**Low-profile rodless air cylinder, 400 mm stroke**

**Who and why**
- Builders of transfer and packaging machines need a pneumatic linear cylinder whose table travels along its body, with no rod reaching out. It must fit under conveyors and guards.

**Performance**
- Stroke 400 mm; thrust equal to a round 40 mm bore
- At least 440 N usable at 0.5 MPa
- Filtered air, 0.15 to 0.8 MPa; speed 80 to 500 mm/s
- Payload 40 kg on a level table
- Moments, one at a time: 24 N m pitch, 4.8 N m roll, 10 N m yaw
- Stops itself at both ends with 40 kg at 200 mm/s, 20 kg at 300 mm/s or 7 kg at 500 mm/s. Customers add outside stops for more.

**Size and mass**
- At most 720 mm long, 105 mm wide and 60 mm high, table included
- At most 5 kg

**Interfaces**
- Load plate: four M6 threads on 104 x 55 mm in the table's top
- Mounting: four M8 screws, fitted from above; pattern free
- Main ports for R 1/4 fittings to ISO 7-1, one at each end
- Both hoses can instead be connected at either end face
- Customers' magnetic position switches, about 4 mm wide, in holder clips along the body

**Environment and service**
- Indoor machines with dust and light chips, which must stay out of the bore
- A fitter can renew wearing parts with hand tools

**Business**
- 3,000 a year
- Middle price: cost matters, but so do tightness and life
- Processes and suppliers are open

---

## What the piston and its stops must carry

A 40 mm circle has 1,257 mm². That gives 628 N at 0.5 MPa and 1,005 N at 0.8 MPa. The payload weighs 392 N.

The three stopping cases hold 0.8 to 0.9 J in the payload. With some 0.9 kg of moving parts, the worst reaches 0.5 x 7.9 x 0.5² = 0.99 J, so I take 1 J. The air keeps pushing during the blow, so the stop takes more than that. I estimate 3.4 mm of squeeze: 1 J + 1,005 N x 0.0034 m = 4.4 J, which means a peak near 2.6 kN. About 1.6 kN of it comes from the payload, through the table's connection.

## A 40 mm piston under a 60 mm ceiling

| Choice | Taken | Alternative, and why it loses |
|---|---|---|
| Link to the table | Yoke through a sealed slot | Magnets through a closed round tube: 10 mm remains above and below a 40 mm bore for tube, magnets and table, and a round tube can't resist roll |
| Bore | Rounded rhombus, 62 x 26.8 mm | Round: 13.2 mm taller, so 67 mm overall |
| Guide | Plain strips on the barrel | Ball rail: the limits leave 11 mm beside the unit or 6 mm above it |
| End stop | Rubber pads | Air cushions: extra valves and machining at each end for 1 J |

The rhombus's 14° flanks leave room in the barrel's corners for cover screws and air passages. The barrel is 92 mm wide and 41 mm high; the table's top is at 54 mm.

Each end needs 120 mm from its outer face to the table's centre: 83 mm of half piston, 10 mm of gasket inside the barrel and 27 mm of cover. With the stroke, that makes 640 mm.

## A slot that opens only at the yoke

The slot is 6.5 mm wide. A polyurethane belt closes it from inside and a steel band covers it outside. Both are clamped in the covers and stand still, while acetal separators on the yoke part them.

The belt drops 15 mm within 65 mm of the yoke's centre. The piston seals start 71 mm out, where the belt is back in its seat. A saddle on each wear ring presses it up, and the seal's lip presses it home.

The band rises 9 mm. At its 40 mm foot radius, 0.2 mm spring steel sees 190,000 x 0.1 / 40 = 475 MPa. Pressers lay it back on two magnet strips, and scrapers wipe it.

## Thrust goes through faces, not screws

Each piston end's shoulder pushes the yoke's collar. The yoke's neck is 5 mm thick and 66 mm long, with 0.75 mm a side in the slot. Full roll bends it to 4,800 / (66 x 5² / 6) = 17 MPa.

Above the barrel, the yoke's milled ears fit the table's pocket with 0.03 mm a side. Two ears offer about 92 mm², so 1.6 kN gives 17 MPa. The four low-head M6 screws only hold the table down.

The nose strikes two rubber pads on each gasket. The metal support ring lies 5.5 mm behind their tips, beyond the estimated squeeze. Three M6 screws hold each cover: 2.6 kN averages 870 N each, against some 5 kN of preload at 6 N m.

## Guidance without a rail

Two acetal strips slide on the barrel's shoulders. Each running face is 3.5 mm wide and about 143 mm long, so the payload presses with 0.39 MPa. At 500 mm/s that is 0.2 MPa m/s; plain acetal bears about 0.1 dry, so the strips need grease or a bearing grade.

Acetal wear rings in the bore take lift and side load. Their middles are 98 mm apart, so 10 N m of yaw gives 102 N. Pitch acts between a strip's end and the far ring, 120 mm apart: 200 N. Roll puts about 4.8 / 0.0405 = 119 N on one strip. The rings have 0.2 mm of play on the flanks and 0.3 mm at the tips, for extrusion scatter and swelling plastic.

## Air from either end

Each cover has Rp 1/4 side ports, and a 5 mm cross drilling leads to the chamber. At 500 mm/s the air moves there at 1,257 x 0.5 / 19.6 = 32 m/s.

Two passages in the barrel lead each chamber to both end faces. The end ports are Rp 1/8, since a full-depth 1/4 thread would break into the side port. Hoses stay still, and there are no cables inside. Neodymium rods in the piston ends work the customer's switches, whose clips snap into the lower flank grooves.

## Pieces and processes at 3,000 a year

| Piece | Material | Process and what it asks |
|---|---|---|
| Barrel | 6063-T6 | Extruded with a bridge over the slot, slit, reamed, hard anodised |
| Covers | 6061-T6 | Milled and anodised; nearly every face has a bore or thread |
| Table | 6063-T6 | Extruded, milled, nickel plated; the dovetails come from the die |
| Yoke | Stainless 304 | Investment cast; hoop broached, ears milled |
| Piston ends | PA6-GF30 | Injection moulded, cored to even walls, 0.6° draft |
| Wear rings, separators, bearing strips, pressers | Acetal | Injection moulded |
| Scrapers | PA6 | Injection moulded |
| Belt clamps | PBT-GF30 | Injection moulded |
| Seal belt | TPU | Extruded, cut |
| Dust band | Spring steel 301 | Slit strip, only sheared to length |
| Piston seals, end gaskets | NBR | Compression moulded |
| Inner wipers | Felt | Die cut |
| Support rings | 6061-T6 | Turned, anodised |
| End plates | S355 | Stamped, nickel plated |

Screws, plugs, spring pins, O-rings, magnets and magnet strip are bought.

## Threading the belt, and getting back in

1. Dress the piston ends with magnets, wipers, wear rings and seals.
2. Snap the separators onto the yoke, thread the belt through its hoop, press in both piston ends and drive the spring pins.
3. Slide the piston into the barrel, stroke it once each way to seat the belt, and lay the band over the separators.
4. Lower the complete table and fit its screws.
5. Fit the covers; their hollow pilots locate them in the barrel's passages. Then clamp both strips.

For service, draw the piston out of the barrel. A 3 mm punch then reaches each spring pin through a 3.2 mm hole, which frees the piston end and its wear ring. Bearing strips slide out once an end plate is off.

## Check against the brief

| Target | Verdict |
|---|---|
| Stroke 400 mm | Met |
| 40 mm bore; 440 N at 0.5 MPa | Area met; 628 N less an estimated 100 N of friction leaves 528 N, to be tested |
| 0.15 to 0.8 MPa | To be tested: 189 N at the lowest pressure; at the highest, I estimate 80 MPa in the barrel and 0.5 mm of slot spread |
| 80 to 500 mm/s | To be tested, above all smoothness at 80 |
| 40 kg; three moments | Not shown: the strips need the change above, then a wear test |
| Self-stopping cases | Not shown: a full blow passes the pitch rating and may tire the barrel, which must be solved first; pad squeeze and life are to be tested |
| 720 x 105 x 60 mm | Met: 640 x 94 x 54 mm |
| 5 kg | Met by estimate: 2.3 + 8 x 0.25 = 4.3 kg |
| Load and mounting screws | Met: M6 on 104 x 55 mm; M8 on 624 x 42 mm |
| R 1/4 main ports; hoses at either end | Met, but the end faces take only R 1/8 |
| Position switches | Grooves and magnets provided; clip fit and switching to be tested |
| Dust kept out | To be tested; at full pitch the far scraper keeps 0.5 - 0.22 - 0.08 = 0.2 mm of preload |
| Renewable wearing parts | Met for rings, strips, scrapers, piston seals, wipers, belt and band; the gaskets sit under pressed-in rings, so changing them is to be tested |
| Middle price | Not costed; quotes are needed |
| Tightness and life | Not shown: leakage is to be measured, the barrel's fatigue under full blows of some 135 MPa solved as below, and the band's at 475 MPa worked out |

Trade-offs and open points:
- The slot leaks a little, so trapped air won't hold a position. The buyer must still say how much leakage is allowed.
- Under full pitch the far scraper rises about 0.22 mm, and 0.08 mm of play at its pegs brings that to 0.3 mm. A lip with 0.2 mm of preload would lift off the band, so it is moulded with 0.5 mm, which adds some friction and wear. A wide bore, worn rings and the set that PA6 takes when it stays bent eat into the 0.2 mm that is left. How much wear and set it can spare must be worked out before release.
- At a full blow the payload's 1.6 kN acts at least 32 mm above the pads' axis. That is 51 N m of pitch for an instant, twice the 24 N m rating. Tall loads make it worse, and the brief sets no height. With the load's centre 50 mm above the table, the pitch reaches 1.6 kN x 82 mm = 131 N m, and a ring takes 131 / 0.12 = 1.1 kN, some 1 MPa on its flanks. The strips' ends carry 1.5 kN, or 21 MPa if only their last 10 mm bear; acetal yields near 60 MPa. Two table screws take 1.2 kN each, against 5 kN of preload. In the barrel, full pressure lifts 0.8 x 62 x 32 = 1.6 kN over a ring's length, so my 80 MPa grows to about 80 x 2.7 / 1.6 = 135 MPa, under the alloy's 170 MPa yield. But each stroke repeats it, and ±68 MPa about a mean of 68 MPa is too much for an alloy with some 70 MPa of fatigue strength. This stays open: the buyer must give the load's height, and the barrel needs thicker walls or the stops longer, softer pads. The blow is then to be tested at that height.
- A bare switch won't stay in its groove without a clip.

design.py (build123d, millimetres) builds the pieces and their assembly, and ends with product, the parts list, where each made piece names the folder of its shop programs. Its other words: bodies: what moves as one, the first standing still; joins: how the copies of a body hold; joints: a tree, each at 0 in the pose drawn; flexible: thin and springy; stops: copies that meet at the end of a range; cables: drawn only; order: each copy with the way it comes from, and how far; show: about six seconds of the product at work; set: formed after fitting; bends: pressed aside as the other moves; in_place: wound, tied or threaded where it sits; carries: the load of its use; yearly: how many are made in a year; spec: the ratings, loads, sizes and flows of such a product; drives: what moves each axis; tools: tool points with their payload. Part 1 of 2:

FILE: design.py
"""Low-profile rodless air cylinder: 40 mm equivalent bore, 400 mm stroke, rubber bumpers.

The barrel lies along y with its middle at the origin; the front cover is at -y.
"""
from math import atan, cos, hypot, radians, sin, sqrt, tan

from build123d import *


# ---- Main sizes
STROKE = 400
END_TO_TABLE = 120                    # end face to the table's centre at the end of the stroke
LENGTH = STROKE + 2 * END_TO_TABLE
HEIGHT = 54
TABLE_Y = 18
SLOPE = 14                            # of the roof and of the bore's flanks
DRAFT = 0.6                           # on mouldings
EDGE = 0.4                            # broken edges and lead-ins
PLAY = 0.2                            # a side, between a moulding and its seat
CAST_PLAY = 0.3                       # a side, against the yoke's cast faces
KEY_PLAY = 0.03                       # a side, between milled faces that locate one another

# ---- Bore: a rounded rhombus of 1258 mm2, the area of a 40 mm circle
BORE_Z, BORE_W, BORE_END_R, BORE_CROWN_R = 22, 62, 8.5, 32
BORE_END_X = BORE_W / 2 - BORE_END_R
BORE_HALF_H = (BORE_END_R - BORE_CROWN_R) / cos(radians(SLOPE)) + BORE_END_X * tan(radians(SLOPE)) + BORE_CROWN_R
BORE_TOP = BORE_Z + BORE_HALF_H
BORE_LEAD = 0.8

# ---- Barrel
COVER_L = 27
BARREL_L, BARREL_W, BARREL_H = LENGTH - 2 * COVER_L, 92, 41
RIDGE_X, SHOULDER_X, SHOULDER_Z, SHOULDER_CORNER = 13, 37, 35, 1
SLOT_W = 6.5
SEAT_X, SEAT_TOP_X, SEAT_TOP_Z = 7, 4, 37.6       # the belt's tapered seat
SEAT_Z = BORE_TOP - BORE_CROWN_R + sqrt(BORE_CROWN_R**2 - SEAT_X**2)
STRIP_X, STRIP_W, STRIP_H, STRIP_LOCK, STRIP_L = 6.8, 3, 2, 0.1, BARREL_L        # magnet strips in dovetail grooves
FLOOR_WALL, BOSS_R, FOOT_FLANK = 7.3, 5, ((32.5, 0), (30, 3.4), (22, 7.8))       # relieved underside
RELIEF_R = 4                                                                     # its corners, which bend at every stroke
STOP_Z, STOP_MOUTH, STOP_DEPTH, STOP_LIP, STOP_BULGE = 22.5, 6.8, 6.5, 1.2, 0.8  # upper flank groove
SWITCH_Z, SWITCH_DEPTH, SWITCH_FALL = 8.6, 6, 2                                  # lower flank groove, for the holder clips of 4 mm position switches
HOOK_Z, HOOK_LIP, HOOK_W, HOOK_RISE, HOOK_NOTCH = 13.6, 1.7, 3.2, 0.8, 1.5       # its hooked roof
PASSAGE_X, PASSAGE_Z, PASSAGE_D = 31, 9.5, 7      # air passages behind the end ports
PILOT_D, PILOT_L, PILOT_REAM, PILOT_DRILL, PILOT_DEPTH = 7.5, 3, 4, 7.3, 5       # their reamed mouths locate the covers
TIE_X, TIE_Z, KEEL_X, KEEL_Z = 34, 29, 10, 5.3    # cover screws: two above, one under the bore
TIE_SCREW_L, TIE_THREAD = 35, 18

# ---- Threads: major diameter, pitch, tap drill
M4, M5, M6 = (4, 0.7, 3.3), (5, 0.8, 4.2), (6, 1, 5)
RP14, RP18 = (13.157, 1.337, 11.5), (9.728, 0.907, 8.6)
M5_CLEAR, M6_CLEAR, MOUTH = 5.5, 6.6, 0.3

# ---- End covers
COVER_W, COVER_SHOULDER_X, COVER_SHOULDER_Z = 94, 38, 37
CROWN_X, CROWN_EDGE_Z, COVER_H = 12.5, 45, 46
COVER_CORNER = 0.6
MOUNT_X, MOUNT_Y, MOUNT_D, MOUNT_SEAT_D, MOUNT_SEAT_Z = 21, 8, 8.6, 14, 39    # for M8 cap screws
TIE_SEAT_D, TIE_SEAT_DEPTH = 11, 6.5
WINDOW_W, WINDOW_TOP, WINDOW_R = 22, 41.4, 2.2    # takes both strips and their clamp
WINDOW_LEAD = 0.8
CLAMP_SCREW_YS, CLAMP_SCREW_L, CLAMP_MOUTH = (9.5, 19), 5, 0.5
# Every port's thread runs out freely into a relief, so that it takes the longest fitting of ISO 7-1:
# 11 mm for R 1/4 and 7.4 for R 1/8. Walls to other holes are 2 mm or more.
PORT_Y, PORT_Z, PORT_THREAD, PORT_DEPTH, PORT_RELIEF = 17.5, 15.5, 7, 11.7, 0.2   # Rp 1/4 side ports
END_PORT_X, END_PORT_Z, END_SEAT_D, END_SEAT_DEPTH = 33, 11, 13, 0.5
END_THREAD, END_DEPTH = 5, 8.2                    # Rp 1/8 in the end ports' seats, since a 1/4 would break into the side port
PLUG_L, END_PLUG_L = 7, 5                         # 1 mm over their gauge lengths: wrenched a turn or more, they lie just under the face
DUCT_D, CROSS_D, CROSS_Y, CROSS_Z = 4.5, 5, 17, 18                                # ducts to the passages, cross drilling to the chamber
LINK_DEPTH = COVER_W / 2 - PASSAGE_X + 1                                          # the side port that meets its duct
RECESS_DEPTH, WELL_D, WELL_REAM, WELL_DRILL, WELL_DEPTH = 2, 10, 11, 9.7, 12      # gasket recess and the support ring's seat
ORING_BORE, ORING_CORD, ORING_SEAT, ORING_GROOVE = 7, 1.5, 1.15, 2                # stretched over the pilots

# ---- End gasket and its support ring
GASKET_L, GASKET_CREST, GASKET_BEAD, GASKET_GRIP, GASKET_WEB = 9, 5.5, 1.1, 0.3, 6
BUMPER_X, BUMPER_INSET, BUMPER_R, BUMPER_H = 10, 3, 3, 3
RING_SHANK_L, RING_D, RING_L, RING_FLANGE_D, RING_FLANGE_T, RING_BORE, RING_PRESS = 5, 14, 5, 17, 1.5, 6.5, 0.04

# ---- Sealing strips. Both are straight when free, and are drawn as they lie, each in a wave of arcs past the yoke.
BELT_END, BAND_END = 18, 5                        # short of the end faces
BAND_W, BAND_PLAY = 17, 0.3
BAND_T = 0.2
BAND_Z = BARREL_H - BAND_T
BAND_SPAN, BAND_LIFT = 66, 9
BELT_SPAN, BELT_DROP = 65, 15
WAVE_FOOT_R = 40
RIB_OUT, RIB_IN, RIB_GRIP, RIB_LEAD = 3.1, 1.9, 0.4, 1.2            # the belt's guide ribs
CLAMP_W, CLAMP_CAP, CLAMP_FOOT_W, CLAMP_SQUEEZE = 3.2, 3, 4.4, 0.2
CLAMP_TOOTH, CLAMP_TOOTH_YS = 0.3, (21, 22.4, 23.8)

# ---- Table
TABLE_L, TABLE_W, TABLE_GAP, TABLE_CORNER = 150, 90, 1, 0.8
PLATE_T, PLATE_CORNER_R = 2.5, 1.3    # the plates take an outside stop's blow
TABLE_BODY_L = TABLE_L - 2 * PLATE_T
GROOVE_IN, GROOVE_OUT, GROOVE_DEPTH = 8.8, 18.8, 1
LOAD_X, LOAD_Y, LOAD_MOUTH = 27.5, 52, 0.5        # four M6 for the load
YOKE_SCREW_X, YOKE_SCREW_Y, YOKE_SEAT_D, YOKE_SEAT_Z = 29, 26.5, 12, 49.5
PLATE_SCREW_X, PLATE_SCREW_Z = 37, 47
LOAD_THREAD, LOAD_DEPTH, YOKE_SCREW_L, PLATE_SCREW_L, PLATE_THREAD, PLATE_DEPTH = 12, 13.6, 10, 10, 9, 11.5
FLOAT_Z, FLOAT_SEAT_D, FLOAT_SEAT_DEPTH, FLOAT_THREAD, FLOAT_DEPTH = 46, 13, 2, 7, 10   # M6 for a floating bracket
TUNNEL_W, TUNNEL_END, TUNNEL_Z, ARCH_SPAN, ARCH_Z, POCKET_R = 22, 68, 49, 38, 50.6, 3.5
BEARING_X, BEARING_W, BEARING_DEPTH, BEARING_LOCK, FILM = 40.5, 5.6, 2, 0.6, 0.05
BEARING_PLAY, BEARING_L = 0.3, TABLE_BODY_L - 1
SCRAPER_W, SCRAPER_T, SCRAPER_TOP, SCRAPER_PEG_X, SCRAPER_PEG_Z = 62, 2, 49, 22, 45
BOW_X, BOW_TOP, LIP_W, LIP_LAND, LIP_PRESS = 17, 43.6, 16, 0.5, 0.5                      # the scraper's spring and lip
RIDGE_GAP = 0.5                                                                          # the ridge rises 0.3 under full pressure
PEG_D, PEG_L, PEG_HOLE, PEG_PLAY, PEG_FLUTE, PEG_PRESS = 3, 2.4, 2.8, 0.15, 0.2, 0.1
PRESSER_WALL, PRESSER_PEG_YS, SHOE_L, CHEEK_Z = 2, (46, 60), 3.8, 42.5

# ---- Yoke and separators
YOKE_L, NECK_W, WING_X, WING_Z, WING_GAP = 66, 5, 35, 45.5, 1.2
WAIST_X, WAIST_Y, EAR_R = 20, 19, 4
PIN_D, PIN_L, PIN_Y, PIN_Z, KNOCK_OUT_D = 4, 45, 28, 19.3, 3.2
HOOP_INSET, HOOP_WALL, HOOP_X, HOOP_R = 1, 2.4, 21.4, 3.9
COLLAR_X, COLLAR_L, COLLAR_R = 24.3, 10, 2
PAD_START, PAD_END, WEB_W, WEB_END, JAW_START, JAW_PLAY = 11, 37.5, 3, 40, 26, 0.05
NICK_Y, NICK_W, NICK_DEPTH, BARB_H, BARB_LAND = 13, 3, 0.8, 0.7, 0.5

# ---- Piston ends, from the yoke's end face outward. Insets are from the bore
SPIGOT_L, SPIGOT_LEAD = 30, 0.6
CRUSH_XS, CRUSH_W, CRUSH_START, CRUSH_PRESS = (9, 17), 1.2, 1.5, 0.04                     # ribs on the spigot, tight in the hoop
WEAR_L, WEAR_INSET, WEAR_TAPER, WEAR_LEAD = 32, 2.4, 0.3, 1.5
WEAR_PLAY, WEAR_TIP_PLAY = 0.2, 0.3                                                       # a side in the extruded bore: on its flanks, and across its width
SADDLE_W, SADDLE_T, SADDLE_START, BRIDGE_L = 11, 2.6, 12, 6                               # on the wear ring
WIPER_T, WIPER_INSET, WIPER_SQUEEZE = 3, 3.3, 0.5
FLANGE_T, FLANGE_INSET = 3, 0.6
SEAL_GROOVE_L, SEAL_INSET, SEAL_LIP = 8, 5.5, 0.6
NOSE_T, NOSE_INSET = 4, 4
WIPER_Y = WEAR_L
FLANGE_Y = WIPER_Y + WIPER_T
SEAL_Y = FLANGE_Y + FLANGE_T
NOSE_Y = SEAL_Y + SEAL_GROOVE_L
PISTON_L = NOSE_Y + NOSE_T
CHANNEL_W, CHANNEL_PLAY, PISTON_WALL = 15.6, 0.3, 2.5
PIN_WALL = 1.8
KEEL_CELLS = ((-27.5, -19.8), (-17.3, -3), (-0.5, 9.5), (12, 22), (24.5, 34.8))           # cores under the channel: from y, to y
SIDE_CELLS = ((-27.5, -20, 16), (-17.5, -11, 16), (-8.5, 7, 16), (9.5, 18, 17), (20.5, 34.6, 25.8))   # cores beside it, and their outer x
NOSE_CORES, NOSE_CORE_DEPTH = ((0, 10.6), (11.2, 7), (19.6, 4.6)), 12.5                   # x, diameter
MAGNET_D, MAGNET_L, MAGNET_X, MAGNET_Y = 6, 15, 22.4, 10.3
SEAL_L, SEAL_HEEL, SEAL_CREST, SEAL_LIP_T = 7.8, 3.8, 7.2, 1.5

ALONG = (0, 1, 0)
LOW = (Align.CENTER, Align.CENTER, Align.MIN)
HIGH = (Align.CENTER, Align.CENTER, Align.MAX)


# ---------------------------------------------------------------- planes and outlines
def across(y=0, z=0):
    """The plane across the cylinder at y; its axes are x and z, and it faces -y."""
    return Plane((0, y, z), x_dir=(1, 0, 0), z_dir=(0, -1, 0))


def facing(origin, normal):
    return Plane(origin, z_dir=normal)


def mirrored(half):
    """A whole outline from its right half, which runs upward."""
    return list(half) + [(-x, z) for x, z in reversed(half) if x]


def flipped(points):
    return [(-x, z) for x, z in reversed(points)]


def roof_z(x):
    """Height of the barrel's roof at x."""
    share = min(max((abs(x) - RIDGE_X) / (SHOULDER_X - RIDGE_X), 0), 1)
    return BARREL_H - share * (BARREL_H - SHOULDER_Z)


def roof_line(half_width, gap):
    """The right half of an edge that follows the roof at a gap."""
    return [(x, roof_z(x) + gap) for x in (RIDGE_X, SHOULDER_X) if x < half_width] + [(half_width, roof_z(half_width) + gap)]


def rhombus(inset=0, z=0, blunt=0):
    """The bore's outline about the height z, moved inward by inset; a larger radius takes both tips back by blunt."""
    s, c = sin(radians(SLOPE)), cos(radians(SLOPE))
    crown_r, end_r = BORE_CROWN_R - inset, BORE_END_R - inset + blunt * s / (1 - s)
    tip = BORE_W / 2 - inset - blunt
    a = (crown_r * s, BORE_HALF_H - BORE_CROWN_R + crown_r * c)
    b = (tip - end_r + end_r * s, end_r * c)
    with BuildSketch() as outline:
        with BuildLine():
            for k in (1, -1):
                ThreePointArc((k * b[0], z - k * b[1]), (k * tip, z), (k * b[0], z + k * b[1]))
                Line((k * b[0], z + k * b[1]), (k * a[0], z + k * a[1]))
                ThreePointArc((k * a[0], z + k * a[1]), (0, z + k * (BORE_HALF_H - inset)), (-k * a[0], z + k * a[1]))
                Line((-k * a[0], z + k * a[1]), (-k * b[0], z + k * b[1]))
        make_face()
    return outline.sketch


def rhombic_body(stations, z=0, blunt=0):
    """A body along y through (y, inset) stations of the bore's outline."""
    with BuildPart() as body:
        loft([across(y) * rhombus(inset, z, blunt) for y, inset in stations], ruled=True)
    return body.part


def wave_shape(span, rise):
    """Slope angle (radians) and crest radius of a strip's wave."""
    return 2 * atan(abs(rise) / span), (span**2 + rise**2) / (2 * abs(rise)) - WAVE_FOOT_R


def wave_points(span, rise, z, up=0):
    """Crest, turning point and foot (y, z) of the line that runs 'up' above a strip's line at height z."""
    angle, _ = wave_shape(span, rise)
    way = 1 if rise > 0 else -1
    foot_r = WAVE_FOOT_R - way * up
    return (0, z + rise + up), (span - foot_r * sin(angle), z + up + way * foot_r * (1 - cos(angle))), (span, z + up)


def crest_z(y, span, rise, z, up=0):
    """Height of that line at y, within the crest's arc."""
    way = 1 if rise > 0 else -1
    radius = wave_shape(span, rise)[1] + way * up
    return z + rise + up - way * (radius - sqrt(radius**2 - y**2))


def strip_path(span, rise, z, short):
    """A strip's line from cover to cover, with its wave at the table."""
    (_, top), (turn_y, turn_z), _ = wave_points(span, rise, z)
    end = LENGTH / 2 - short
    with BuildLine(Plane.YZ) as path:
        Line((-end, z), (TABLE_Y - span, z))
        TangentArc((TABLE_Y - span, z), (TABLE_Y - turn_y, turn_z), tangent=(1, 0))
        ThreePointArc((TABLE_Y - turn_y, turn_z), (TABLE_Y, top), (TABLE_Y + turn_y, turn_z))
        TangentArc((TABLE_Y + span, z), (TABLE_Y + turn_y, turn_z), tangent=(-1, 0))
        Line((TABLE_Y + span, z), (end, z))
    return path.wire()


def dovetail(x, floor_z, mouth_z, floor_w, lock):
    """A groove's section that narrows by lock a side toward its mouth."""
    half = floor_w / 2
    points = [(x - half, floor_z), (x + half, floor_z), (x + half - lock, mouth_z), (x - half + lock, mouth_z)]
    return points if mouth_z > floor_z else points[::-1]


def tapped_hole(thread, length, depth, point=140, mouth=MOUTH):
    """The room of a tapped hole that runs down from z = 0: countersink, thread, tap drill and its point."""
    major, core = thread[0] / 2, thread[2] / 2
    tip = depth + core * tan(radians(90 - point / 2))
    with BuildPart() as hole:
        with BuildSketch(Plane.XZ):
            Polygon((0, 0), (0, -tip), (core, -depth), (core, -length), (major, -length), (major, -mouth), (major + mouth, 0), align=None)
        revolve(axis=Axis.Z)
    return hole.part


def pipe_port(thread, length, depth):
    """The room of a port that runs down from z = 0: countersink, thread, and the relief into which it runs out."""
    major, relief = thread[0] / 2, thread[0] / 2 + PORT_RELIEF
    with BuildPart() as port:
        with BuildSketch(Plane.XZ):
            Polygon((0, 0), (0, -depth), (relief, -depth), (relief, -length), (major, -length), (major, -MOUTH), (major + MOUTH, 0), align=None)
        revolve(axis=Axis.Z)
    return port.part


def tie_holes(hand=1):
    """(x, z) of the three cover screws."""
    return [(-TIE_X, TIE_Z), (TIE_X, TIE_Z), (hand * KEEL_X, KEEL_Z)]


def corners(x, y):
    return [(-x, -y), (x, -y), (x, y), (-x, y)]


PASSAGES = [(-PASSAGE_X, PASSAGE_Z), (PASSAGE_X, PASSAGE_Z)]
END_PORTS = [(-END_PORT_X, END_PORT_Z), (END_PORT_X, END_PORT_Z)]


# ---------------------------------------------------------------- barrel
def flank_grooves():
    """The two grooves of the right flank: one for stop blocks, and one under whose hook a position switch's holder clip snaps.
    Switch and clip are accessories; a bare switch doesn't stay in it."""
    x, half = BARREL_W / 2, STOP_MOUTH / 2
    lip, floor, back = x - STOP_LIP, x - STOP_DEPTH, x - SWITCH_DEPTH
    hook = (back + HOOK_W, HOOK_Z + HOOK_RISE)
    with BuildSketch() as grooves:
        with BuildLine():
            Polyline((lip, STOP_Z - half), (x, STOP_Z - half), (x, STOP_Z + half), (lip, STOP_Z + half))
            SagittaArc((lip, STOP_Z + half), (floor, STOP_Z + half), -STOP_BULGE)
            Line((floor, STOP_Z + half), (floor, STOP_Z - half))
            SagittaArc((floor, STOP_Z - half), (lip, STOP_Z - half), -STOP_BULGE)
        make_face()
        with BuildLine():
            Polyline((back, hook[1]), (back, SWITCH_Z), (x, SWITCH_Z - SWITCH_FALL), (x, HOOK_Z), (x - HOOK_LIP, HOOK_Z))
            TangentArc((x - HOOK_LIP, HOOK_Z), hook, tangent=(-1, 0))
            SagittaArc(hook, (back, hook[1]), -HOOK_NOTCH)
        make_face()
    return grooves.sketch


def underside_relief():
    """The hollow between the feet; it follows the bore and leaves a boss on each side of the keel."""
    with BuildSketch() as relief:
        Polygon(*mirrored(FOOT_FLANK), align=None)
        add(rhombus(-FLOOR_WALL, BORE_Z), mode=Mode.SUBTRACT)
        fillet(relief.vertices().group_by(Axis.Y)[-1], RELIEF_R)
        with Locations((-KEEL_X, KEEL_Z), (KEEL_X, KEEL_Z)):
            Circle(BOSS_R, mode=Mode.SUBTRACT)
        fillet([v for v in relief.vertices() if abs(hypot(abs(v.X) - KEEL_X, v.Y - KEEL_Z) - BOSS_R) < 0.01], RELIEF_R)
    return relief.sketch


def barrel_section():
    half, recess = BARREL_W / 2, BAND_W / 2 + BAND_PLAY
    slot = [(SEAT_X + (SEAT_X - SEAT_TOP_X), 2 * SEAT_Z - SEAT_TOP_Z), (SEAT_TOP_X, SEAT_TOP_Z), (SLOT_W / 2, SEAT_TOP_Z),
            (SLOT_W / 2, BAND_Z), (recess, BAND_Z), (recess, BARREL_H + 1)]
    with BuildSketch() as section:
        Polygon(*mirrored([(half - EDGE, 0), (half, EDGE), (half, SHOULDER_Z - SHOULDER_CORNER), (half - SHOULDER_CORNER, SHOULDER_Z),
                          (SHOULDER_X, SHOULDER_Z), (RIDGE_X, BARREL_H)]), align=None)
        add(rhombus(0, BORE_Z), mode=Mode.SUBTRACT)
        Polygon(*mirrored(slot), align=None, mode=Mode.SUBTRACT)
        for x in (-STRIP_X, STRIP_X):
            Polygon(*dovetail(x, BAND_Z - STRIP_H, BAND_Z, STRIP_W - STRIP_LOCK, STRIP_LOCK), align=None, mode=Mode.SUBTRACT)
        add(flank_grooves(), mode=Mode.SUBTRACT)
        mirror(flank_grooves(), Plane.YZ, mode=Mode.SUBTRACT)
        add(underside_relief(), mode=Mode.SUBTRACT)
        with Locations(*PASSAGES):
            Circle(PASSAGE_D / 2, mode=Mode.SUBTRACT)
        with Locations(*tie_holes()):
            Circle(M6[2] / 2, mode=Mode.SUBTRACT)
    return section.sketch


def make_barrel():
    with BuildPart() as barrel:
        extrude(across() * barrel_section(), BARREL_L / 2, both=True)
        for end in (-1, 1):
            y = end * BARREL_L / 2
            # lead-in for the piston seals and the gasket
            add(rhombic_body([(y, -BORE_LEAD), (y - end * 2 * BORE_LEAD, BORE_LEAD)], BORE_Z), mode=Mode.SUBTRACT)
            with Locations(*[facing((x, y, z), (0, end, 0)) for x, z in tie_holes()]):
                add(tapped_hole(M6, TIE_THREAD, TIE_THREAD + 1), mode=Mode.SUBTRACT)
            # seats of the covers' pilots
            with Locations(*[facing((x, y, z), (0, end, 0)) for x, z in PASSAGES]):
                Cylinder(PILOT_DRILL / 2, PILOT_DEPTH, align=HIGH, mode=Mode.SUBTRACT)
                Cylinder(PILOT_D / 2, PILOT_REAM, align=HIGH, mode=Mode.SUBTRACT)
                Cone(PILOT_D / 2, PILOT_D / 2 + MOUTH, MOUTH, align=HIGH, mode=Mode.SUBTRACT)
    return barrel.part


# ---------------------------------------------------------------- sealing strips
def belt_section():
    """Its underside completes the bore, its flanks seat under the slot, and its ribs grip the slot
    and hold it up while there is no pressure. The ribs are drawn as extruded, before they spring in."""
    half = [(SEAT_X, SEAT_Z), (SEAT_TOP_X, SEAT_TOP_Z), (RIB_OUT, SEAT_TOP_Z), (SLOT_W / 2 + RIB_GRIP, BAND_Z - RIB_LEAD),
            (RIB_OUT - PLAY, BAND_Z), (RIB_IN, BAND_Z), (RIB_IN, SEAT_TOP_Z)]
    with BuildSketch() as section:
        with BuildLine():
            Polyline(*mirrored(half))
            ThreePointArc((-SEAT_X, SEAT_Z), (0, BORE_TOP), (SEAT_X, SEAT_Z))
        make_face()
    return section.sketch


def make_seal_belt():
    with BuildPart() as belt:
        sweep(across(BELT_END - LENGTH / 2) * belt_section(), strip_path(BELT_SPAN, -BELT_DROP, BORE_TOP, BELT_END))
    return belt.part


def make_dust_band():
    """Precision strip with rounded edges; it is rolled hard, which makes it magnetic."""
    with BuildPart() as band:
        with BuildSketch(across(BAND_END - LENGTH / 2, BAND_Z)):
            Rectangle(BAND_W, BAND_T, align=(Align.CENTER, Align.MIN))
        sweep(path=strip_path(BAND_SPAN, BAND_LIFT, BAND_Z, BAND_END))
    return band.part


# ---------------------------------------------------------------- end covers (y = 0 is the outer face)
COVER_ROOF_Z = COVER_SHOULDER_Z + (COVER_SHOULDER_X - CROWN_X) * tan(radians(SLOPE))
CLAMP_Z = WINDOW_TOP - WINDOW_R


def cover_section():
    half, c = COVER_W / 2, COVER_CORNER
    side = [(CROWN_X, CROWN_EDGE_Z), (CROWN_X, COVER_ROOF_Z), (COVER_SHOULDER_X, COVER_SHOULDER_Z),
            (half - c, COVER_SHOULDER_Z), (half, COVER_SHOULDER_Z - c), (half, c), (half - c, 0)]
    with BuildSketch() as section:
        with BuildLine():
            Polyline(*side, *flipped(side))
            ThreePointArc((CROWN_X, CROWN_EDGE_Z), (0, COVER_H), (-CROWN_X, CROWN_EDGE_Z))
        make_face()
    return section.sketch


def window_section(play=0):
    """The way through a cover for both strips; its floor carries on the bore's crown."""
    with BuildSketch() as window:
        with Locations((0, WINDOW_TOP - play)):
            Rectangle(WINDOW_W - 2 * play, WINDOW_TOP - BORE_Z, align=(Align.CENTER, Align.MAX))
        add(rhombus(-play, BORE_Z), mode=Mode.SUBTRACT)
        window_face = window.faces().sort_by(Axis.Y)[-1]
        fillet([v for v in window_face.vertices() if abs(abs(v.X) - WINDOW_W / 2 + play) < 0.01], WINDOW_R - play)
    return window.sketch


def cover(hand):
    """hand: the side of the keel screw. The port on +x also feeds the barrel's passage on that side;
    the passage on -x runs past its side port to the end port, and serves the far chamber."""
    with BuildPart() as part:
        extrude(across() * cover_section(), COVER_L, dir=ALONG)
        extrude(across() * window_section(), COVER_L, dir=ALONG, mode=Mode.SUBTRACT)

        # mounting holes, their seats open toward the flanks
        with BuildSketch(Plane.XY.offset(MOUNT_SEAT_Z)):
            with Locations((-MOUNT_X - MOUNT_SEAT_D / 2, MOUNT_Y), (MOUNT_X + MOUNT_SEAT_D / 2, MOUNT_Y)):
                SlotCenterToCenter(MOUNT_SEAT_D, MOUNT_SEAT_D)
        extrude(amount=COVER_H, mode=Mode.SUBTRACT)
        with Locations((-MOUNT_X, MOUNT_Y), (MOUNT_X, MOUNT_Y)):
            Cylinder(MOUNT_D / 2, COVER_H, align=LOW, mode=Mode.SUBTRACT)

        # clamp screws
        with Locations(*[(0, y, COVER_H) for y in CLAMP_SCREW_YS]):
            add(tapped_hole(M4, CLAMP_SCREW_L, CLAMP_SCREW_L + 1, mouth=CLAMP_MOUTH), mode=Mode.SUBTRACT)

        # cover screws; the keel screw's seat is open below
        with BuildSketch(across()):
            with Locations(*tie_holes(hand)):
                Circle(M6_CLEAR / 2)
        extrude(amount=COVER_L, dir=ALONG, mode=Mode.SUBTRACT)
        with BuildSketch(across()):
            with Locations(*tie_holes(hand)):
                Circle(TIE_SEAT_D / 2)
            with Locations((hand * KEEL_X, 0)):
                Rectangle(TIE_SEAT_D, 2 * KEEL_Z)
        extrude(amount=TIE_SEAT_DEPTH, dir=ALONG, mode=Mode.SUBTRACT)

        # inner face: gasket recess, the strips' lead-in, well of the support ring
        extrude(across(COVER_L) * rhombus(0, BORE_Z), RECESS_DEPTH, mode=Mode.SUBTRACT)
        with BuildSketch(across(COVER_L, BORE_TOP)):
            Rectangle(WINDOW_W, WINDOW_TOP - BORE_TOP)
        extrude(amount=RECESS_DEPTH, mode=Mode.SUBTRACT)
        loft([across(COVER_L + k * WINDOW_LEAD) * window_section(-(1 + k) * WINDOW_LEAD) for k in (-1.5, 0)], ruled=True, mode=Mode.SUBTRACT)
        with BuildSketch(Plane.YZ):
            with Locations((COVER_L - RECESS_DEPTH, BORE_TOP)):
                RegularPolygon(EDGE, 4)
        crown = revolve(axis=Axis((0, 0, BORE_TOP - BORE_CROWN_R), ALONG), revolution_arc=SLOPE, mode=Mode.PRIVATE)
        add([crown, crown.mirror(Plane.YZ)], mode=Mode.SUBTRACT)
        with Locations(facing((0, COVER_L - RECESS_DEPTH, BORE_Z), ALONG)):
            Cylinder(WELL_D / 2, WELL_REAM, align=HIGH, mode=Mode.SUBTRACT)
            Cylinder(WELL_DRILL / 2, WELL_DEPTH, align=HIGH, mode=Mode.SUBTRACT)
            Cone(WELL_D / 2, WELL_D / 2 + EDGE, EDGE, align=HIGH, mode=Mode.SUBTRACT)

        # two hollow pilots enter the barrel's passages: they locate and clock the cover, and carry the O-rings
        pilot = PILOT_D / 2 - KEY_PLAY
        with Locations(*[facing((x, COVER_L, z), ALONG) for x, z in PASSAGES]):
            Cylinder(pilot + ORING_GROOVE, ORING_SEAT, align=HIGH, mode=Mode.SUBTRACT)
            Cylinder(pilot, 2 * PILOT_L)
        chamfer(part.edges().group_by(Axis.Y)[-1], EDGE)
        with Locations(*[facing((x, COVER_L + PILOT_L, z), ALONG) for x, z in PASSAGES]):
            Cylinder(DUCT_D / 2, COVER_L + PILOT_L - END_DEPTH, align=HIGH, mode=Mode.SUBTRACT)

        # end ports, side ports and the cross drilling
        with Locations(*[facing((x, END_SEAT_DEPTH, z), (0, -1, 0)) for x, z in END_PORTS]):
            Cylinder(END_SEAT_D / 2, END_SEAT_DEPTH, align=LOW, mode=Mode.SUBTRACT)
            add(pipe_port(RP18, END_THREAD, END_DEPTH), mode=Mode.SUBTRACT)
        for side, depth in ((-1, PORT_DEPTH), (1, LINK_DEPTH)):
            with Locations(facing((side * COVER_W / 2, PORT_Y, PORT_Z), (side, 0, 0))):
                add(pipe_port(RP14, PORT_THREAD, PORT_DEPTH), mode=Mode.SUBTRACT)
                Cylinder(RP14[2] / 2, depth, align=HIGH, mode=Mode.SUBTRACT)
        with Locations(facing((0, CROSS_Y, CROSS_Z), (1, 0, 0))):
            Cylinder(CROSS_D / 2, COVER_W, mode=Mode.SUBTRACT)
    return part.part


def make_front_cover():
    return cover(1)


def make_rear_cover():
    return cover(-1)


def make_belt_clamp():
    """A foot that stands on the window's floor, a toothed tongue between the belt's ribs, and a cap that closes the window.
    Both screws bear on the steel band over it: they draw the foot down on the floor, which sets how far the teeth bite,
    and then pinch the band on the foot. Its heel reaches under the inner screw's tip, and spares the tongue that screw's load.
    z = 0 is its parting."""
    top, sole, tip = BAND_Z - CLAMP_Z, SEAT_TOP_Z - CLAMP_SQUEEZE - CLAMP_Z, COVER_L - EDGE
    start, heel = CLAMP_CAP / 2, BELT_END
    teeth = [point for y in CLAMP_TOOTH_YS for point in ((y - 2 * CLAMP_TOOTH, sole), (y, sole - CLAMP_TOOTH), (y + 2 * CLAMP_TOOTH, sole))]
    with BuildPart() as clamp:
        with BuildSketch():
            with Locations((0, start)):
                Rectangle(CLAMP_FOOT_W, heel - start, align=(Align.CENTER, Align.MIN))
        extrude(amount=top, taper=1)
        extrude(clamp.faces().sort_by(Axis.Z)[0], CLAMP_Z - BORE_TOP, taper=1)
        with BuildSketch(Plane.YZ):
            Polygon((start, sole), *teeth, (tip - 2, sole), (tip, sole + 0.8), (tip, top - 0.8), (tip - 2, top), (start, top), align=None)
        extrude(amount=CLAMP_W / 2, both=True)
        add(clamp_cap())
    return clamp.part


def clamp_cap():
    with BuildPart() as cap:
        with BuildSketch():
            Rectangle(WINDOW_W - 3 * PLAY, CLAMP_CAP, align=(Align.CENTER, Align.MIN))
        extrude(amount=BARREL_H - BORE_Z, both=True, taper=1)
        extrude(across(-1, -CLAMP_Z) * window_section(PLAY), 2 * CLAMP_CAP, dir=ALONG, mode=Mode.INTERSECT)
    return cap.part


def make_end_gasket():
    """A plug of 80 Shore A that seals the bore's end, with two pads that the piston strikes. They give about 1.3 mm
    under full thrust, and the air starts the piston through the gap between them. The support ring lies sunk
    5.5 mm behind their tips, so that a blow ends on rubber. y = 0 is the floor of the recess."""
    with BuildPart() as gasket:
        add(rhombic_body([(0, PLAY), (GASKET_CREST - 1.5, PLAY), (GASKET_CREST, -GASKET_BEAD), (GASKET_L, 1)]))
        with BuildSketch(across(GASKET_L)) as pads:
            add(rhombus(BUMPER_INSET))
            Rectangle(2 * BUMPER_X, BORE_W, mode=Mode.SUBTRACT)
            fillet([v for v in pads.vertices() if abs(abs(v.X) - BUMPER_X) < 0.01], BUMPER_R)
        extrude(amount=-BUMPER_H, taper=10)
        fillet(gasket.edges().group_by(Axis.Y)[-1], 0.8)
        with Locations(facing((0, 0, 0), ALONG)):
            Cylinder(RING_D / 2 - GASKET_GRIP, GASKET_L, align=LOW, mode=Mode.SUBTRACT)
            with Locations((0, 0, GASKET_WEB)):
                Cylinder(RING_FLANGE_D / 2 + EDGE, GASKET_L, align=LOW, mode=Mode.SUBTRACT)
    return gasket.part


def support_ring_profile():
    """(r, z) of its outside, from the shank's tip; z = 0 is the shoulder."""
    shank, top = (WELL_D + RING_PRESS) / 2, RING_L + RING_FLANGE_T
    return [(shank - EDGE, -RING_SHANK_L), (shank, EDGE - RING_SHANK_L), (shank, 0), (RING_D / 2 - EDGE, 0), (RING_D / 2, EDGE), (RING_D / 2, RING_L),
            (RING_FLANGE_D / 2, RING_L), (RING_FLANGE_D / 2, top)]


def make_support_ring():
    """Pressed into the cover, it holds the gasket and lets the air in."""
    outside = support_ring_profile()
    with BuildPart() as ring:
        with BuildSketch(Plane.XZ):
            Polygon((RING_BORE / 2, outside[0][1]), *outside, (RING_BORE / 2, outside[-1][1]), align=None)
        revolve(axis=Axis.Z)
    return ring.part


# ---------------------------------------------------------------- yoke and separators
def hoop_section(inset, z=0, half=HOOP_X, radius=HOOP_R):
    """The bore's outline with flat sides, which the spring pins cross."""
    with BuildSketch() as hoop:
        add(rhombus(inset, z))
        with Locations((0, z)):
            Rectangle(2 * (half + HOOP_INSET - inset), BORE_W, mode=Mode.INTERSECT)
        sides = hoop.vertices().group_by(Axis.X)
        fillet(sides[0] + sides[-1], radius + HOOP_INSET - inset)
    return hoop.sketch


def wing_plan(sides=0, ends=0):
    """The wings from above: four ears and a waist, grown by 'sides' where they are milled and by 'ends' where they stay as cast."""
    x, y, waist_x, waist_y = WING_X + sides, YOKE_L / 2 + ends, WAIST_X + sides, WAIST_Y - sides
    with BuildSketch() as plan:
        Polygon(*mirrored([(x, -y), (x, -waist_y), (waist_x, -waist_y), (waist_x, waist_y), (x, waist_y), (x, y)]), align=None)
        fillet(plan.vertices(), EAR_R)
    return plan.sketch


def yoke_section(stock=0):
    neck, top, tip = NECK_W / 2, WING_Z + stock, WING_X + stock
    fork = [(SEAT_X - 0.5, BORE_TOP - 2), (neck, SEAT_TOP_Z - 0.5), (neck, BARREL_H + WING_GAP - 0.5), (neck + 1, BARREL_H + WING_GAP - 0.2)]
    with BuildSketch() as section:
        add(hoop_section(HOOP_INSET, BORE_Z))
        Polygon(*mirrored(fork + [(RIDGE_X, BARREL_H + WING_GAP - 0.2), (WING_X, roof_z(WING_X) + WING_GAP),
                                  *[(tip, roof_z(WING_X) + WING_GAP)] * (stock > 0), (tip, top)]), align=None)
        fillet([v for v in section.vertices() if abs(abs(v.X) - neck) < 0.01], 0.8)
    return section.sketch


def yoke_casting(stock=0):
    """A hoop round the piston ends, a neck through the slot and wings under the table. A collar at each end takes the pin
    and the piston's shoulder. Stock stands on the wings and inside the hoop."""
    end, inside = YOKE_L / 2, HOOP_INSET + HOOP_WALL
    with BuildPart() as casting:
        extrude(across() * yoke_section(stock), end, both=True)
        for y in (-end, end - COLLAR_L):
            extrude(across(y) * hoop_section(HOOP_INSET, BORE_Z, COLLAR_X, COLLAR_R), COLLAR_L, dir=ALONG)
        extrude(across() * hoop_section(inside + stock, BORE_Z), end, both=True, mode=Mode.SUBTRACT)
        for side in (-1, 1):
            loft([across(side * (end - depth)) * hoop_section(inside - EDGE + depth, BORE_Z) for depth in (0, EDGE + stock)], ruled=True, mode=Mode.SUBTRACT)
        with BuildSketch(Plane.XY.offset(SHOULDER_Z)):
            Rectangle(TABLE_W, TABLE_L)
            add(wing_plan(stock), mode=Mode.SUBTRACT)
        extrude(amount=HEIGHT, mode=Mode.SUBTRACT)
    return casting.part


def make_yoke():
    """The hoop is broached for the piston ends. The ears are milled to fit the table's pocket, and pass it the thrust."""
    with BuildPart() as yoke:
        add(yoke_casting())
        chamfer(yoke.faces().sort_by(Axis.Z)[-1].edges(), EDGE)
        with Locations(*[(x, y, WING_Z) for x, y in corners(YOKE_SCREW_X, YOKE_SCREW_Y)]):
            add(tapped_hole(M6, WING_Z - SHOULDER_Z, WING_Z - SHOULDER_Z + 1), mode=Mode.SUBTRACT)
        # nicks for the separators' barbs
        with BuildSketch(Plane.YZ):
            with Locations((-NICK_Y, WING_Z), (NICK_Y, WING_Z)):
                Rectangle(NICK_W, 2 * NICK_DEPTH)
        extrude(amount=WING_X, both=True, mode=Mode.SUBTRACT)
        # a step in each hole stops the spring pin; a 3 mm punch reaches through it to drive the pin out when a wear ring is renewed
        with Locations(*[facing((COLLAR_X, y, PIN_Z), (1, 0, 0)) for y in (-PIN_Y, PIN_Y)]):
            Cylinder(PIN_D / 2, COLLAR_X + PIN_L / 2, align=HIGH, mode=Mode.SUBTRACT)
            Cylinder(KNOCK_OUT_D / 2, 2 * COLLAR_X, align=HIGH, mode=Mode.SUBTRACT)
            Cone(PIN_D / 2, PIN_D / 2 + MOUTH, MOUTH, align=HIGH, mode=Mode.SUBTRACT)
    return yoke.part


def make_belt_separator():
    """Hooks over the yoke's end and snaps into its nick. Its pad lifts the dust band; its web runs between the belt's ribs and presses the belt down.
    The origin is the top edge of the yoke's end."""
    end = YOKE_L / 2
    band = lambda y: (y - end, crest_z(y, BAND_SPAN, BAND_LIFT, BAND_Z) - WING_Z)
    belt = lambda y: (y - end, crest_z(y, BELT_SPAN, -BELT_DROP, BORE_TOP, SEAT_TOP_Z - BORE_TOP) - WING_Z)
    pad_low = BARREL_H + WING_GAP - WING_Z
    jaw = BORE_TOP - HOOP_INSET - HOOP_WALL - WING_Z - JAW_PLAY
    ledge = NICK_Y + NICK_W / 2 - JAW_PLAY - end
    barb = [(ledge - BARB_LAND - 3 * BARB_H, 0), (ledge - BARB_LAND, -BARB_H), (ledge, -BARB_H), (ledge, 0)]
    with BuildPart() as separator:
        with BuildSketch(Plane.YZ):
            with BuildLine():
                Polyline(band(PAD_START + 3), (PAD_START - end, 1.5), (PAD_START - end, 0), *barb, (0, 0), (0, pad_low), (PAD_END - end, pad_low), band(PAD_END))
                ThreePointArc(band(PAD_END), band(end), band(PAD_START + 3))
            make_face()
        extrude(amount=TUNNEL_W / 2 - PLAY, both=True, taper=DRAFT)
        with BuildSketch(Plane.YZ):
            with BuildLine():
                Polyline((PAD_END - end - 1, pad_low + 1), (0, pad_low + 1), (0, jaw), (JAW_START - end + 1, jaw), (JAW_START - end, jaw - 1), belt(JAW_START))
                ThreePointArc(belt(JAW_START), belt(end), belt(PAD_END))
                ThreePointArc(belt(PAD_END), (WEB_END - end, SEAT_Z - WING_Z), (PAD_END - end - 1, pad_low + 1))
            make_face()
        extrude(amount=WEB_W / 2, both=True, taper=DRAFT)
    return separator.part


# ---------------------------------------------------------------- piston (y = 0 is the yoke's end face, z = 0 the bore's axis)
def leaning(start, end):
    """The room between two end faces that lean away from the parting at z = 0."""
    lean = BORE_HALF_H * tan(radians(DRAFT))
    with BuildPart() as room:
        with BuildSketch(Plane.YZ):
            Polygon((start, 0), (start + lean, -BORE_HALF_H), (end - lean, -BORE_HALF_H), (end, 0), (end - lean, BORE_HALF_H), (start + lean, BORE_HALF_H), align=None)
        extrude(amount=BORE_W, both=True)
    return room.part


def piston_step(section, start, end, lead=0):
    """A length of the piston end, with a lead-in at its start."""
    with BuildPart() as step:
        extrude(across(start) * section, end - start, dir=ALONG)
        if lead:
            chamfer(step.faces().sort_by(Axis.Y)[0].edges(), lead)
        add(leaning(start, end), mode=Mode.INTERSECT)
    return step.part


def crush_section():
    """Ten ribs round the spigot."""
    with BuildSketch() as ribs:
        Rectangle(BORE_W, CRUSH_W)
        with Locations(*[(side * x, 0) for x in CRUSH_XS for side in (-1, 1)]):
            Rectangle(CRUSH_W, BORE_W)
        add(hoop_section(HOOP_INSET + HOOP_WALL - CRUSH_PRESS), mode=Mode.INTERSECT)
    return ribs.sketch


def wear_seat():
    """The slight taper on which the wear ring sits over its whole length."""
    return rhombic_body([(0, WEAR_INSET), (WEAR_L, WEAR_INSET - WEAR_TAPER)])


def belt_channel(below=0, width=CHANNEL_W, taper=-1):
    """The belt's way through a piston end. Its floor stays clear of the belt, and backs the wear ring's saddle."""
    low, high = SEAT_Z - BELT_DROP - CHANNEL_PLAY, BORE_TOP - SADDLE_T
    crest, turn, foot = [(y - YOKE_L / 2, z - BORE_Z) for y, z in wave_points(BELT_SPAN, low - high, high, -below)]
    with BuildPart() as channel:
        with BuildSketch(Plane.YZ):
            with BuildLine():
                TangentArc(crest, turn, tangent=(1, 0))
                TangentArc(foot, turn, tangent=(-1, 0))
                Polyline(foot, (foot[0] + 1, BORE_HALF_H + 2), (crest[0], BORE_HALF_H + 2), crest)
            make_face()
        extrude(amount=BORE_W / 2, both=True)
        with BuildSketch(across(0, crest[1])):
            Trapezoid(width, BORE_Z, 90 - taper, align=(Align.CENTER, Align.MIN))
        extrude(amount=2 * PISTON_L, both=True, mode=Mode.INTERSECT)
    return channel.part


def piston_cores():
    """What the lower half of the mould forms under the belt channel."""
    with BuildPart() as cores:
        with BuildSketch(Plane.XY.offset(-BORE_HALF_H)):
            for start, end in KEEL_CELLS:
                with Locations((0, (start + end) / 2)):
                    RectangleRounded(CHANNEL_W, end - start + 0.3, 1.2)
        extrude(amount=2 * BORE_HALF_H, taper=DRAFT)
        add(belt_channel(PISTON_WALL, 2 * CHANNEL_W), mode=Mode.SUBTRACT)
        with Locations((0, 0, BORE_HALF_H - WIPER_INSET - PISTON_WALL - 0.5)):
            Box(BORE_W, 2 * PISTON_L, BORE_Z, align=LOW, mode=Mode.SUBTRACT)
        # the boss round the spring pin
        with BuildSketch(Plane.YZ):
            with Locations((PIN_Y - YOKE_L / 2, PIN_Z - BORE_Z + PIN_D)):
                SlotCenterToCenter(2 * PIN_D, PIN_D + 2 * PIN_WALL, rotation=90)
        extrude(amount=BORE_W / 2, both=True, mode=Mode.SUBTRACT)
    return cores.part


def pin_hole():
    """It guides the spring pin and grips it along its length. The pin only keeps the piston end home; the thrust goes through the shoulder."""
    with BuildPart() as hole:
        with Locations(facing((0, PIN_Y - YOKE_L / 2, PIN_Z - BORE_Z), (1, 0, 0))):
            Cylinder(PIN_D / 2, 2 * BORE_W)
    return hole.part


def magnet_pockets():
    """A pocket under each flank, which the wear ring shuts, and a core above it."""
    with BuildPart() as pockets:
        for z, way in ((0, -1), (PISTON_WALL, 1)):
            with BuildSketch(Plane.XY.offset(z)):
                with Locations((-MAGNET_X, MAGNET_Y), (MAGNET_X, MAGNET_Y)):
                    RectangleRounded(MAGNET_D + PLAY, MAGNET_L + 2 * PLAY, 0.5)
            extrude(amount=way * BORE_END_R, taper=-DRAFT)
    return pockets.part


def nose_cores():
    with BuildPart() as cores:
        for x, d in NOSE_CORES:
            with Locations(*[facing((k, PISTON_L, 0), ALONG) for k in {x, -x}]):
                Cone(d / 2 - NOSE_CORE_DEPTH * tan(radians(1)), d / 2, NOSE_CORE_DEPTH, align=HIGH)
    return cores.part


def make_piston_end():
    inner = CHANNEL_W / 2 + PISTON_WALL + 0.3
    with BuildPart() as piston:
        add(wear_seat())
        add(leaning(0, WEAR_L), mode=Mode.INTERSECT)
        add(piston_step(hoop_section(HOOP_INSET + HOOP_WALL + PLAY), -SPIGOT_L, 1, SPIGOT_LEAD))
        extrude(across(CRUSH_START - SPIGOT_L) * crush_section(), SPIGOT_L, dir=ALONG)
        add(piston_step(rhombus(WIPER_INSET), WIPER_Y - 1, FLANGE_Y + 1))
        add(piston_step(rhombus(FLANGE_INSET), FLANGE_Y, SEAL_Y))
        add(piston_step(rhombus(SEAL_INSET), SEAL_Y - 1, NOSE_Y + 1))
        add(piston_step(rhombus(NOSE_INSET), NOSE_Y, PISTON_L))
        add(belt_channel(), mode=Mode.SUBTRACT)
        with BuildSketch():
            for start, end, outer in SIDE_CELLS:
                with Locations(*[(side * (inner + outer) / 2, (start + end) / 2) for side in (-1, 1)]):
                    RectangleRounded(outer - inner, end - start, 1)
        extrude(amount=BORE_HALF_H, both=True, taper=-DRAFT, mode=Mode.SUBTRACT)
        for room in (piston_cores(), pin_hole(), magnet_pockets(), nose_cores()):
            add(room, mode=Mode.SUBTRACT)
    return piston.part


def under_belt(width, gap, above):
    """A strip that lies against the belt's hollow underside at a gap, below it or above it, where the belt curves up into its seat."""
    foot = BELT_SPAN - YOKE_L / 2
    with BuildPart() as strip:
        with BuildSketch(across(foot)):
            with Locations((0, BORE_HALF_H)):
                Rectangle(width, 4 * SADDLE_T)
            with Locations((0, BORE_HALF_H - BORE_CROWN_R)):
                Circle(BORE_CROWN_R - gap, mode=Mode.SUBTRACT if above else Mode.INTERSECT)
        revolve(axis=Axis((0, foot, BORE_HALF_H - WAVE_FOOT_R), (1, 0, 0)), revolution_arc=45)
        split(bisect_by=across(SADDLE_START), keep=Keep.BOTTOM)
    return strip.part


def wear_room():
    """What the piston end fills of the wear ring."""
    with BuildPart() as room:
        add(wear_seat())
        add(belt_channel(), mode=Mode.SUBTRACT)
    return room.part


def make_wear_ring():
    """Parallel outside, so that it bears along its length. It is open at the top for the belt, but for a bridge that carries a saddle.
    The saddle is crowned like the belt's underside and presses its ribs back into the slot; the belt's sealing edges run free.
    The ring's play leaves room for the extrusion's scatter, and for the piston end to swell with moisture and heat."""
    start, end = PLAY, WEAR_L - PLAY
    outside = rhombic_body([(start, WEAR_PLAY + EDGE), (start + WEAR_LEAD, WEAR_PLAY), (end - WEAR_LEAD, WEAR_PLAY), (end, WEAR_PLAY + EDGE)],
                           blunt=WEAR_TIP_PLAY - WEAR_PLAY)
    with BuildPart() as saddle:
        add(under_belt(SADDLE_W, WEAR_PLAY, above=False))
        add(outside, mode=Mode.INTERSECT)
        add(belt_channel(), mode=Mode.INTERSECT)
    with BuildPart() as gap:
        add(belt_channel())
        split(bisect_by=across(end - BRIDGE_L), keep=Keep.TOP)
    with BuildPart() as ring:
        add(outside)
        add(wear_room(), mode=Mode.SUBTRACT)
        add(gap.part, mode=Mode.SUBTRACT)
        add(under_belt(2 * (SEAT_X + WEAR_TIP_PLAY + PLAY), WEAR_PLAY + CHANNEL_PLAY, above=True), mode=Mode.SUBTRACT)
        add(saddle.part)
        add(leaning(start, end), mode=Mode.INTERSECT)
    return ring.part


def wiper_section():
    with BuildSketch() as section:
        add(rhombus(-WIPER_SQUEEZE))
        add(rhombus(WIPER_INSET), mode=Mode.SUBTRACT)
        Rectangle(CHANNEL_W + 1, BORE_Z, align=(Align.CENTER, Align.MIN), mode=Mode.SUBTRACT)
    return section.sketch


def make_inner_wiper():
    """Wipes the bore and stores its grease; drawn as cut, before it is squeezed."""
    with BuildPart() as wiper:
        extrude(across() * wiper_section(), WIPER_T, dir=ALONG)
    return wiper.part


def seal_hollow():
    """The V between the seal's lips."""
    middle = SEAL_INSET / 2
    with BuildPart() as hollow:
        add(rhombic_body([(SEAL_HEEL, middle - 0.5), (SEAL_L, SEAL_LIP_T - SEAL_LIP)]))
        add(rhombic_body([(SEAL_HEEL, middle + 0.5), (SEAL_L, SEAL_INSET + SEAL_LIP - SEAL_LIP_T)]), mode=Mode.SUBTRACT)
    return hollow.part


def make_piston_seal():
    """A lip seal that opens toward its chamber; its lips are drawn as moulded, before they are squeezed."""
    with BuildPart() as seal:
        add(rhombic_body([(0, 0.3), (SEAL_HEEL, 0.15), (SEAL_CREST, -SEAL_LIP), (SEAL_L, 0.1)]))
        add(rhombic_body([(0, SEAL_INSET - 0.1), (SEAL_HEEL, SEAL_INSET), (SEAL_CREST, SEAL_INSET + SEAL_LIP), (SEAL_L, SEAL_INSET - 0.1)]), mode=Mode.SUBTRACT)
        add(seal_hollow(), mode=Mode.SUBTRACT)
    return seal.part


# ---------------------------------------------------------------- table
def table_outline(stock=0):
    """Shared by the table and its end plates; stock stands on the top."""
    half, c, top, floor = TABLE_W / 2, TABLE_CORNER, HEIGHT + stock, HEIGHT - GROOVE_DEPTH
    low = SHOULDER_Z + TABLE_GAP
    return mirrored(roof_line(half - c, TABLE_GAP) + [(half, low + c), (half, HEIGHT - c), (half - c - stock, top), (GROOVE_OUT + stock, top),
                    (GROOVE_OUT - GROOVE_DEPTH, floor), (GROOVE_IN + GROOVE_DEPTH, floor), (GROOVE_IN - stock, top)])


def table_section(stock=0):
    low = SHOULDER_Z + TABLE_GAP
    with BuildSketch() as section:
        Polygon(*table_outline(stock), align=None)
        for x in (-BEARING_X, BEARING_X):
            Polygon(*dovetail(x, low + BEARING_DEPTH, low, BEARING_W, BEARING_LOCK), align=None, mode=Mode.SUBTRACT)
    return section.sketch

def make_table():
    end = TABLE_BODY_L / 2
    with BuildPart() as table:
        extrude(across() * table_section(), end, both=True)

        # underside: pocket that keys the wings, tunnel with an arch for the dust band
        extrude(Plane.XY.offset(WING_Z) * wing_plan(KEY_PLAY, CAST_PLAY), -HEIGHT, mode=Mode.SUBTRACT)
        with BuildSketch(Plane.XY.offset(TUNNEL_Z)):
            RectangleRounded(TUNNEL_W, 2 * TUNNEL_END, POCKET_R)
        extrude(amount=-HEIGHT, mode=Mode.SUBTRACT)
        with BuildSketch(Plane.YZ):
            with BuildLine():
                ThreePointArc((ARCH_SPAN, TUNNEL_Z), (0, ARCH_Z), (-ARCH_SPAN, TUNNEL_Z))
                Line((-ARCH_SPAN, TUNNEL_Z), (ARCH_SPAN, TUNNEL_Z))
            make_face()
        extrude(amount=TUNNEL_W / 2, both=True, mode=Mode.SUBTRACT)
        with Locations(*[(0, side * y, TUNNEL_Z) for y in PRESSER_PEG_YS for side in (-1, 1)]):
            Cylinder(PEG_D / 2, PEG_HOLE, align=LOW, mode=Mode.SUBTRACT)

        # top: yoke screws and the load's threads
        with Locations(*[(x, y, HEIGHT) for x, y in corners(YOKE_SCREW_X, YOKE_SCREW_Y)]):
            CounterBoreHole(M6_CLEAR / 2, YOKE_SEAT_D / 2, HEIGHT - YOKE_SEAT_Z, HEIGHT - WING_Z + 1)
        with Locations(*[(x, y, HEIGHT) for x, y in corners(LOAD_X, LOAD_Y)]):
            add(tapped_hole(M6, LOAD_THREAD, LOAD_DEPTH, mouth=LOAD_MOUTH), mode=Mode.SUBTRACT)

        for side in (-1, 1):
            # ends: rebate and peg holes for the scraper, threads for the end plate
            with BuildSketch(across(side * end, SCRAPER_TOP)):
                RectangleRounded(SCRAPER_W, BORE_Z, POCKET_R, align=(Align.CENTER, Align.MAX))
            extrude(amount=SCRAPER_T, both=True, mode=Mode.SUBTRACT)
            with Locations(*[facing((x, side * (end - SCRAPER_T), SCRAPER_PEG_Z), (0, side, 0)) for x in (-SCRAPER_PEG_X, SCRAPER_PEG_X)]):
                Cylinder(PEG_D / 2, PEG_HOLE, align=HIGH, mode=Mode.SUBTRACT)
            with Locations(*[facing((x, side * end, PLATE_SCREW_Z), (0, side, 0)) for x in (-PLATE_SCREW_X, PLATE_SCREW_X)]):
                add(tapped_hole(M5, PLATE_THREAD, PLATE_DEPTH), mode=Mode.SUBTRACT)
            # flanks: seat and thread for a floating bracket
            with Locations(facing((side * TABLE_W / 2, 0, FLOAT_Z), (side, 0, 0))):
                Cylinder(FLOAT_SEAT_D / 2, FLOAT_SEAT_DEPTH, align=HIGH, mode=Mode.SUBTRACT)
                with Locations((0, 0, -FLOAT_SEAT_DEPTH)):
                    add(tapped_hole(M6, FLOAT_THREAD, FLOAT_DEPTH), mode=Mode.SUBTRACT)
    return table.part


def make_end_plate():
    """Drawn flat, as it is blanked."""
    with BuildPart() as plate:
        with BuildSketch() as blank:
            Polygon(*table_outline(), align=None)
            fillet(blank.vertices(), PLATE_CORNER_R)
            with Locations((-PLATE_SCREW_X, PLATE_SCREW_Z), (PLATE_SCREW_X, PLATE_SCREW_Z)):
                Circle(M5_CLEAR / 2, mode=Mode.SUBTRACT)
        extrude(amount=PLATE_T)
    return plate.part


def make_bearing_strip():
    """Slides into the table's dovetail and runs on the barrel's shoulder. z = 0 is its back."""
    height = BEARING_DEPTH + TABLE_GAP - FILM
    with BuildPart() as strip:
        with BuildSketch(across()):
            Polygon(*dovetail(0, 0, -height, BEARING_W - BEARING_PLAY, BEARING_LOCK * height / BEARING_DEPTH), align=None)
        extrude(amount=BEARING_L / 2, both=True)
        chamfer(strip.faces().sort_by(Axis.Z)[0].edges().filter_by(Axis.X), TABLE_GAP - EDGE)
    return strip.part


def presser_hollow(end, depth):
    """The room in which the band rises between the presser's cheeks."""
    with BuildPart() as hollow:
        with BuildSketch(Plane.XY.offset(depth - PRESSER_WALL)):
            with Locations((0, end)):
                RectangleRounded(BAND_W + 3 * BAND_PLAY, TUNNEL_END, 0.8, align=(Align.CENTER, Align.MAX))
        extrude(amount=-depth, taper=DRAFT)
        fillet(hollow.edges().group_by(Axis.Z)[-1], 0.6)
    return hollow.part


def make_band_presser():
    """Its shoe brings the dust band back within reach of the magnets; its cheeks keep the separator on the yoke.
    Ribbed pegs hold it while the table is off; after that the barrel shuts it in. z = 0 is the tunnel's roof."""
    start, end = PAD_END + PLAY, TUNNEL_END - PLAY
    sole, cheek, shoe = BARREL_H + RIDGE_GAP - TUNNEL_Z, CHEEK_Z - TUNNEL_Z, TUNNEL_END - PLAY - SHOE_L
    with BuildPart() as presser:
        with BuildSketch() as plan:
            with Locations((0, start)):
                Rectangle(TUNNEL_W - 2 * PLAY, end - start, align=(Align.CENTER, Align.MIN))
            fillet(plan.vertices().group_by(Axis.Y)[-1], POCKET_R)
        extrude(amount=sole, taper=DRAFT)
        with BuildSketch(Plane.YZ):
            with BuildLine():
                TangentArc((BAND_SPAN, sole), (shoe - 0.6, cheek), tangent=(-1, 0))
                Polyline((shoe - 0.6, cheek), (start - 1, cheek), (start - 1, sole - 1), (BAND_SPAN, sole - 1), (BAND_SPAN, sole))
            make_face()
        extrude(amount=TUNNEL_W, both=True, mode=Mode.SUBTRACT)
        add(presser_hollow(shoe + 1, sole), mode=Mode.SUBTRACT)
        with Locations(*[(0, y, 0) for y in PRESSER_PEG_YS]):
            add(peg(ribbed=True))
    return presser.part


def peg(ribbed=False):
    """A locating peg that slips in, or a fluted one whose ribs are crushed in the hole."""
    radius = (PEG_D + PEG_PRESS if ribbed else PEG_D - PEG_PLAY) / 2
    with BuildPart() as stud:
        Cylinder(radius, PEG_L, align=LOW)
        chamfer(stud.edges().sort_by(Axis.Z)[-1], EDGE)
        if ribbed:
            with PolarLocations(radius + PEG_FLUTE, 6):
                Cylinder(2 * PEG_FLUTE, PEG_L, align=LOW, mode=Mode.SUBTRACT)
    return stud.part


def make_scraper(press=LIP_PRESS):
    """A bow that follows the roof between two ears, and springs its lip on the band; the lip is drawn as moulded.
    press: the lip's preload, which the far end's rise under full pitch must not use up; 0 draws the lip as it rests on the band.
    The end plate keeps it on its pegs. z = 0 is its back, with the pegs below."""
    half, top, thick = SCRAPER_W / 2 - PLAY, SCRAPER_TOP - PLAY, SCRAPER_T - PLAY
    root, edge = BARREL_H + RIDGE_GAP, BARREL_H - press
    with BuildPart() as scraper:
        with BuildSketch() as blade:
            Polygon(*mirrored(roof_line(half, RIDGE_GAP) + [(half, top), (BOW_X, top), (BOW_X, BOW_TOP)]), align=None)
            fillet(blade.vertices().group_by(Axis.X)[0].sort_by(Axis.Y)[-1:] + blade.vertices().group_by(Axis.X)[-1].sort_by(Axis.Y)[-1:], POCKET_R)
            fillet([v for v in blade.vertices() if abs(abs(v.X) - BOW_X) < 0.01], 2)
        extrude(amount=thick)
        with BuildSketch(Plane.YZ):
            Polygon((edge, thick - LIP_LAND), (root, 0), (root, thick), (edge, thick), align=None)
        extrude(amount=LIP_W / 2, both=True)
        with Locations(*[facing((x, SCRAPER_PEG_Z, 0), (0, 0, -1)) for x in (-SCRAPER_PEG_X, SCRAPER_PEG_X)]):
            add(peg())
    return scraper.part


# ---------------------------------------------------------------- bought parts
def hex_socket(across_flats, depth, top):
    with BuildPart() as socket:
        with BuildSketch(Plane.XY.offset(top)):
            RegularPolygon(across_flats / 2, 6, major_radius=False)
        extrude(amount=-depth)
    return socket.part


def cap_screw(length, head, key, socket):
    """An M6 socket screw."""
    with BuildPart() as screw:
        Cylinder(5, head, align=LOW)
        Cylinder(3, length, align=HIGH)
        ends = screw.edges().filter_by(GeomType.CIRCLE).sort_by(Axis.Z)
        chamfer([ends[0], ends[-1]], 0.55)
        add(hex_socket(key, socket, head), mode=Mode.SUBTRACT)
    return screw.part


def make_cover_screw():
    """ISO 4762."""
    return cap_screw(TIE_SCREW_L, head=6, key=5, socket=3.3)
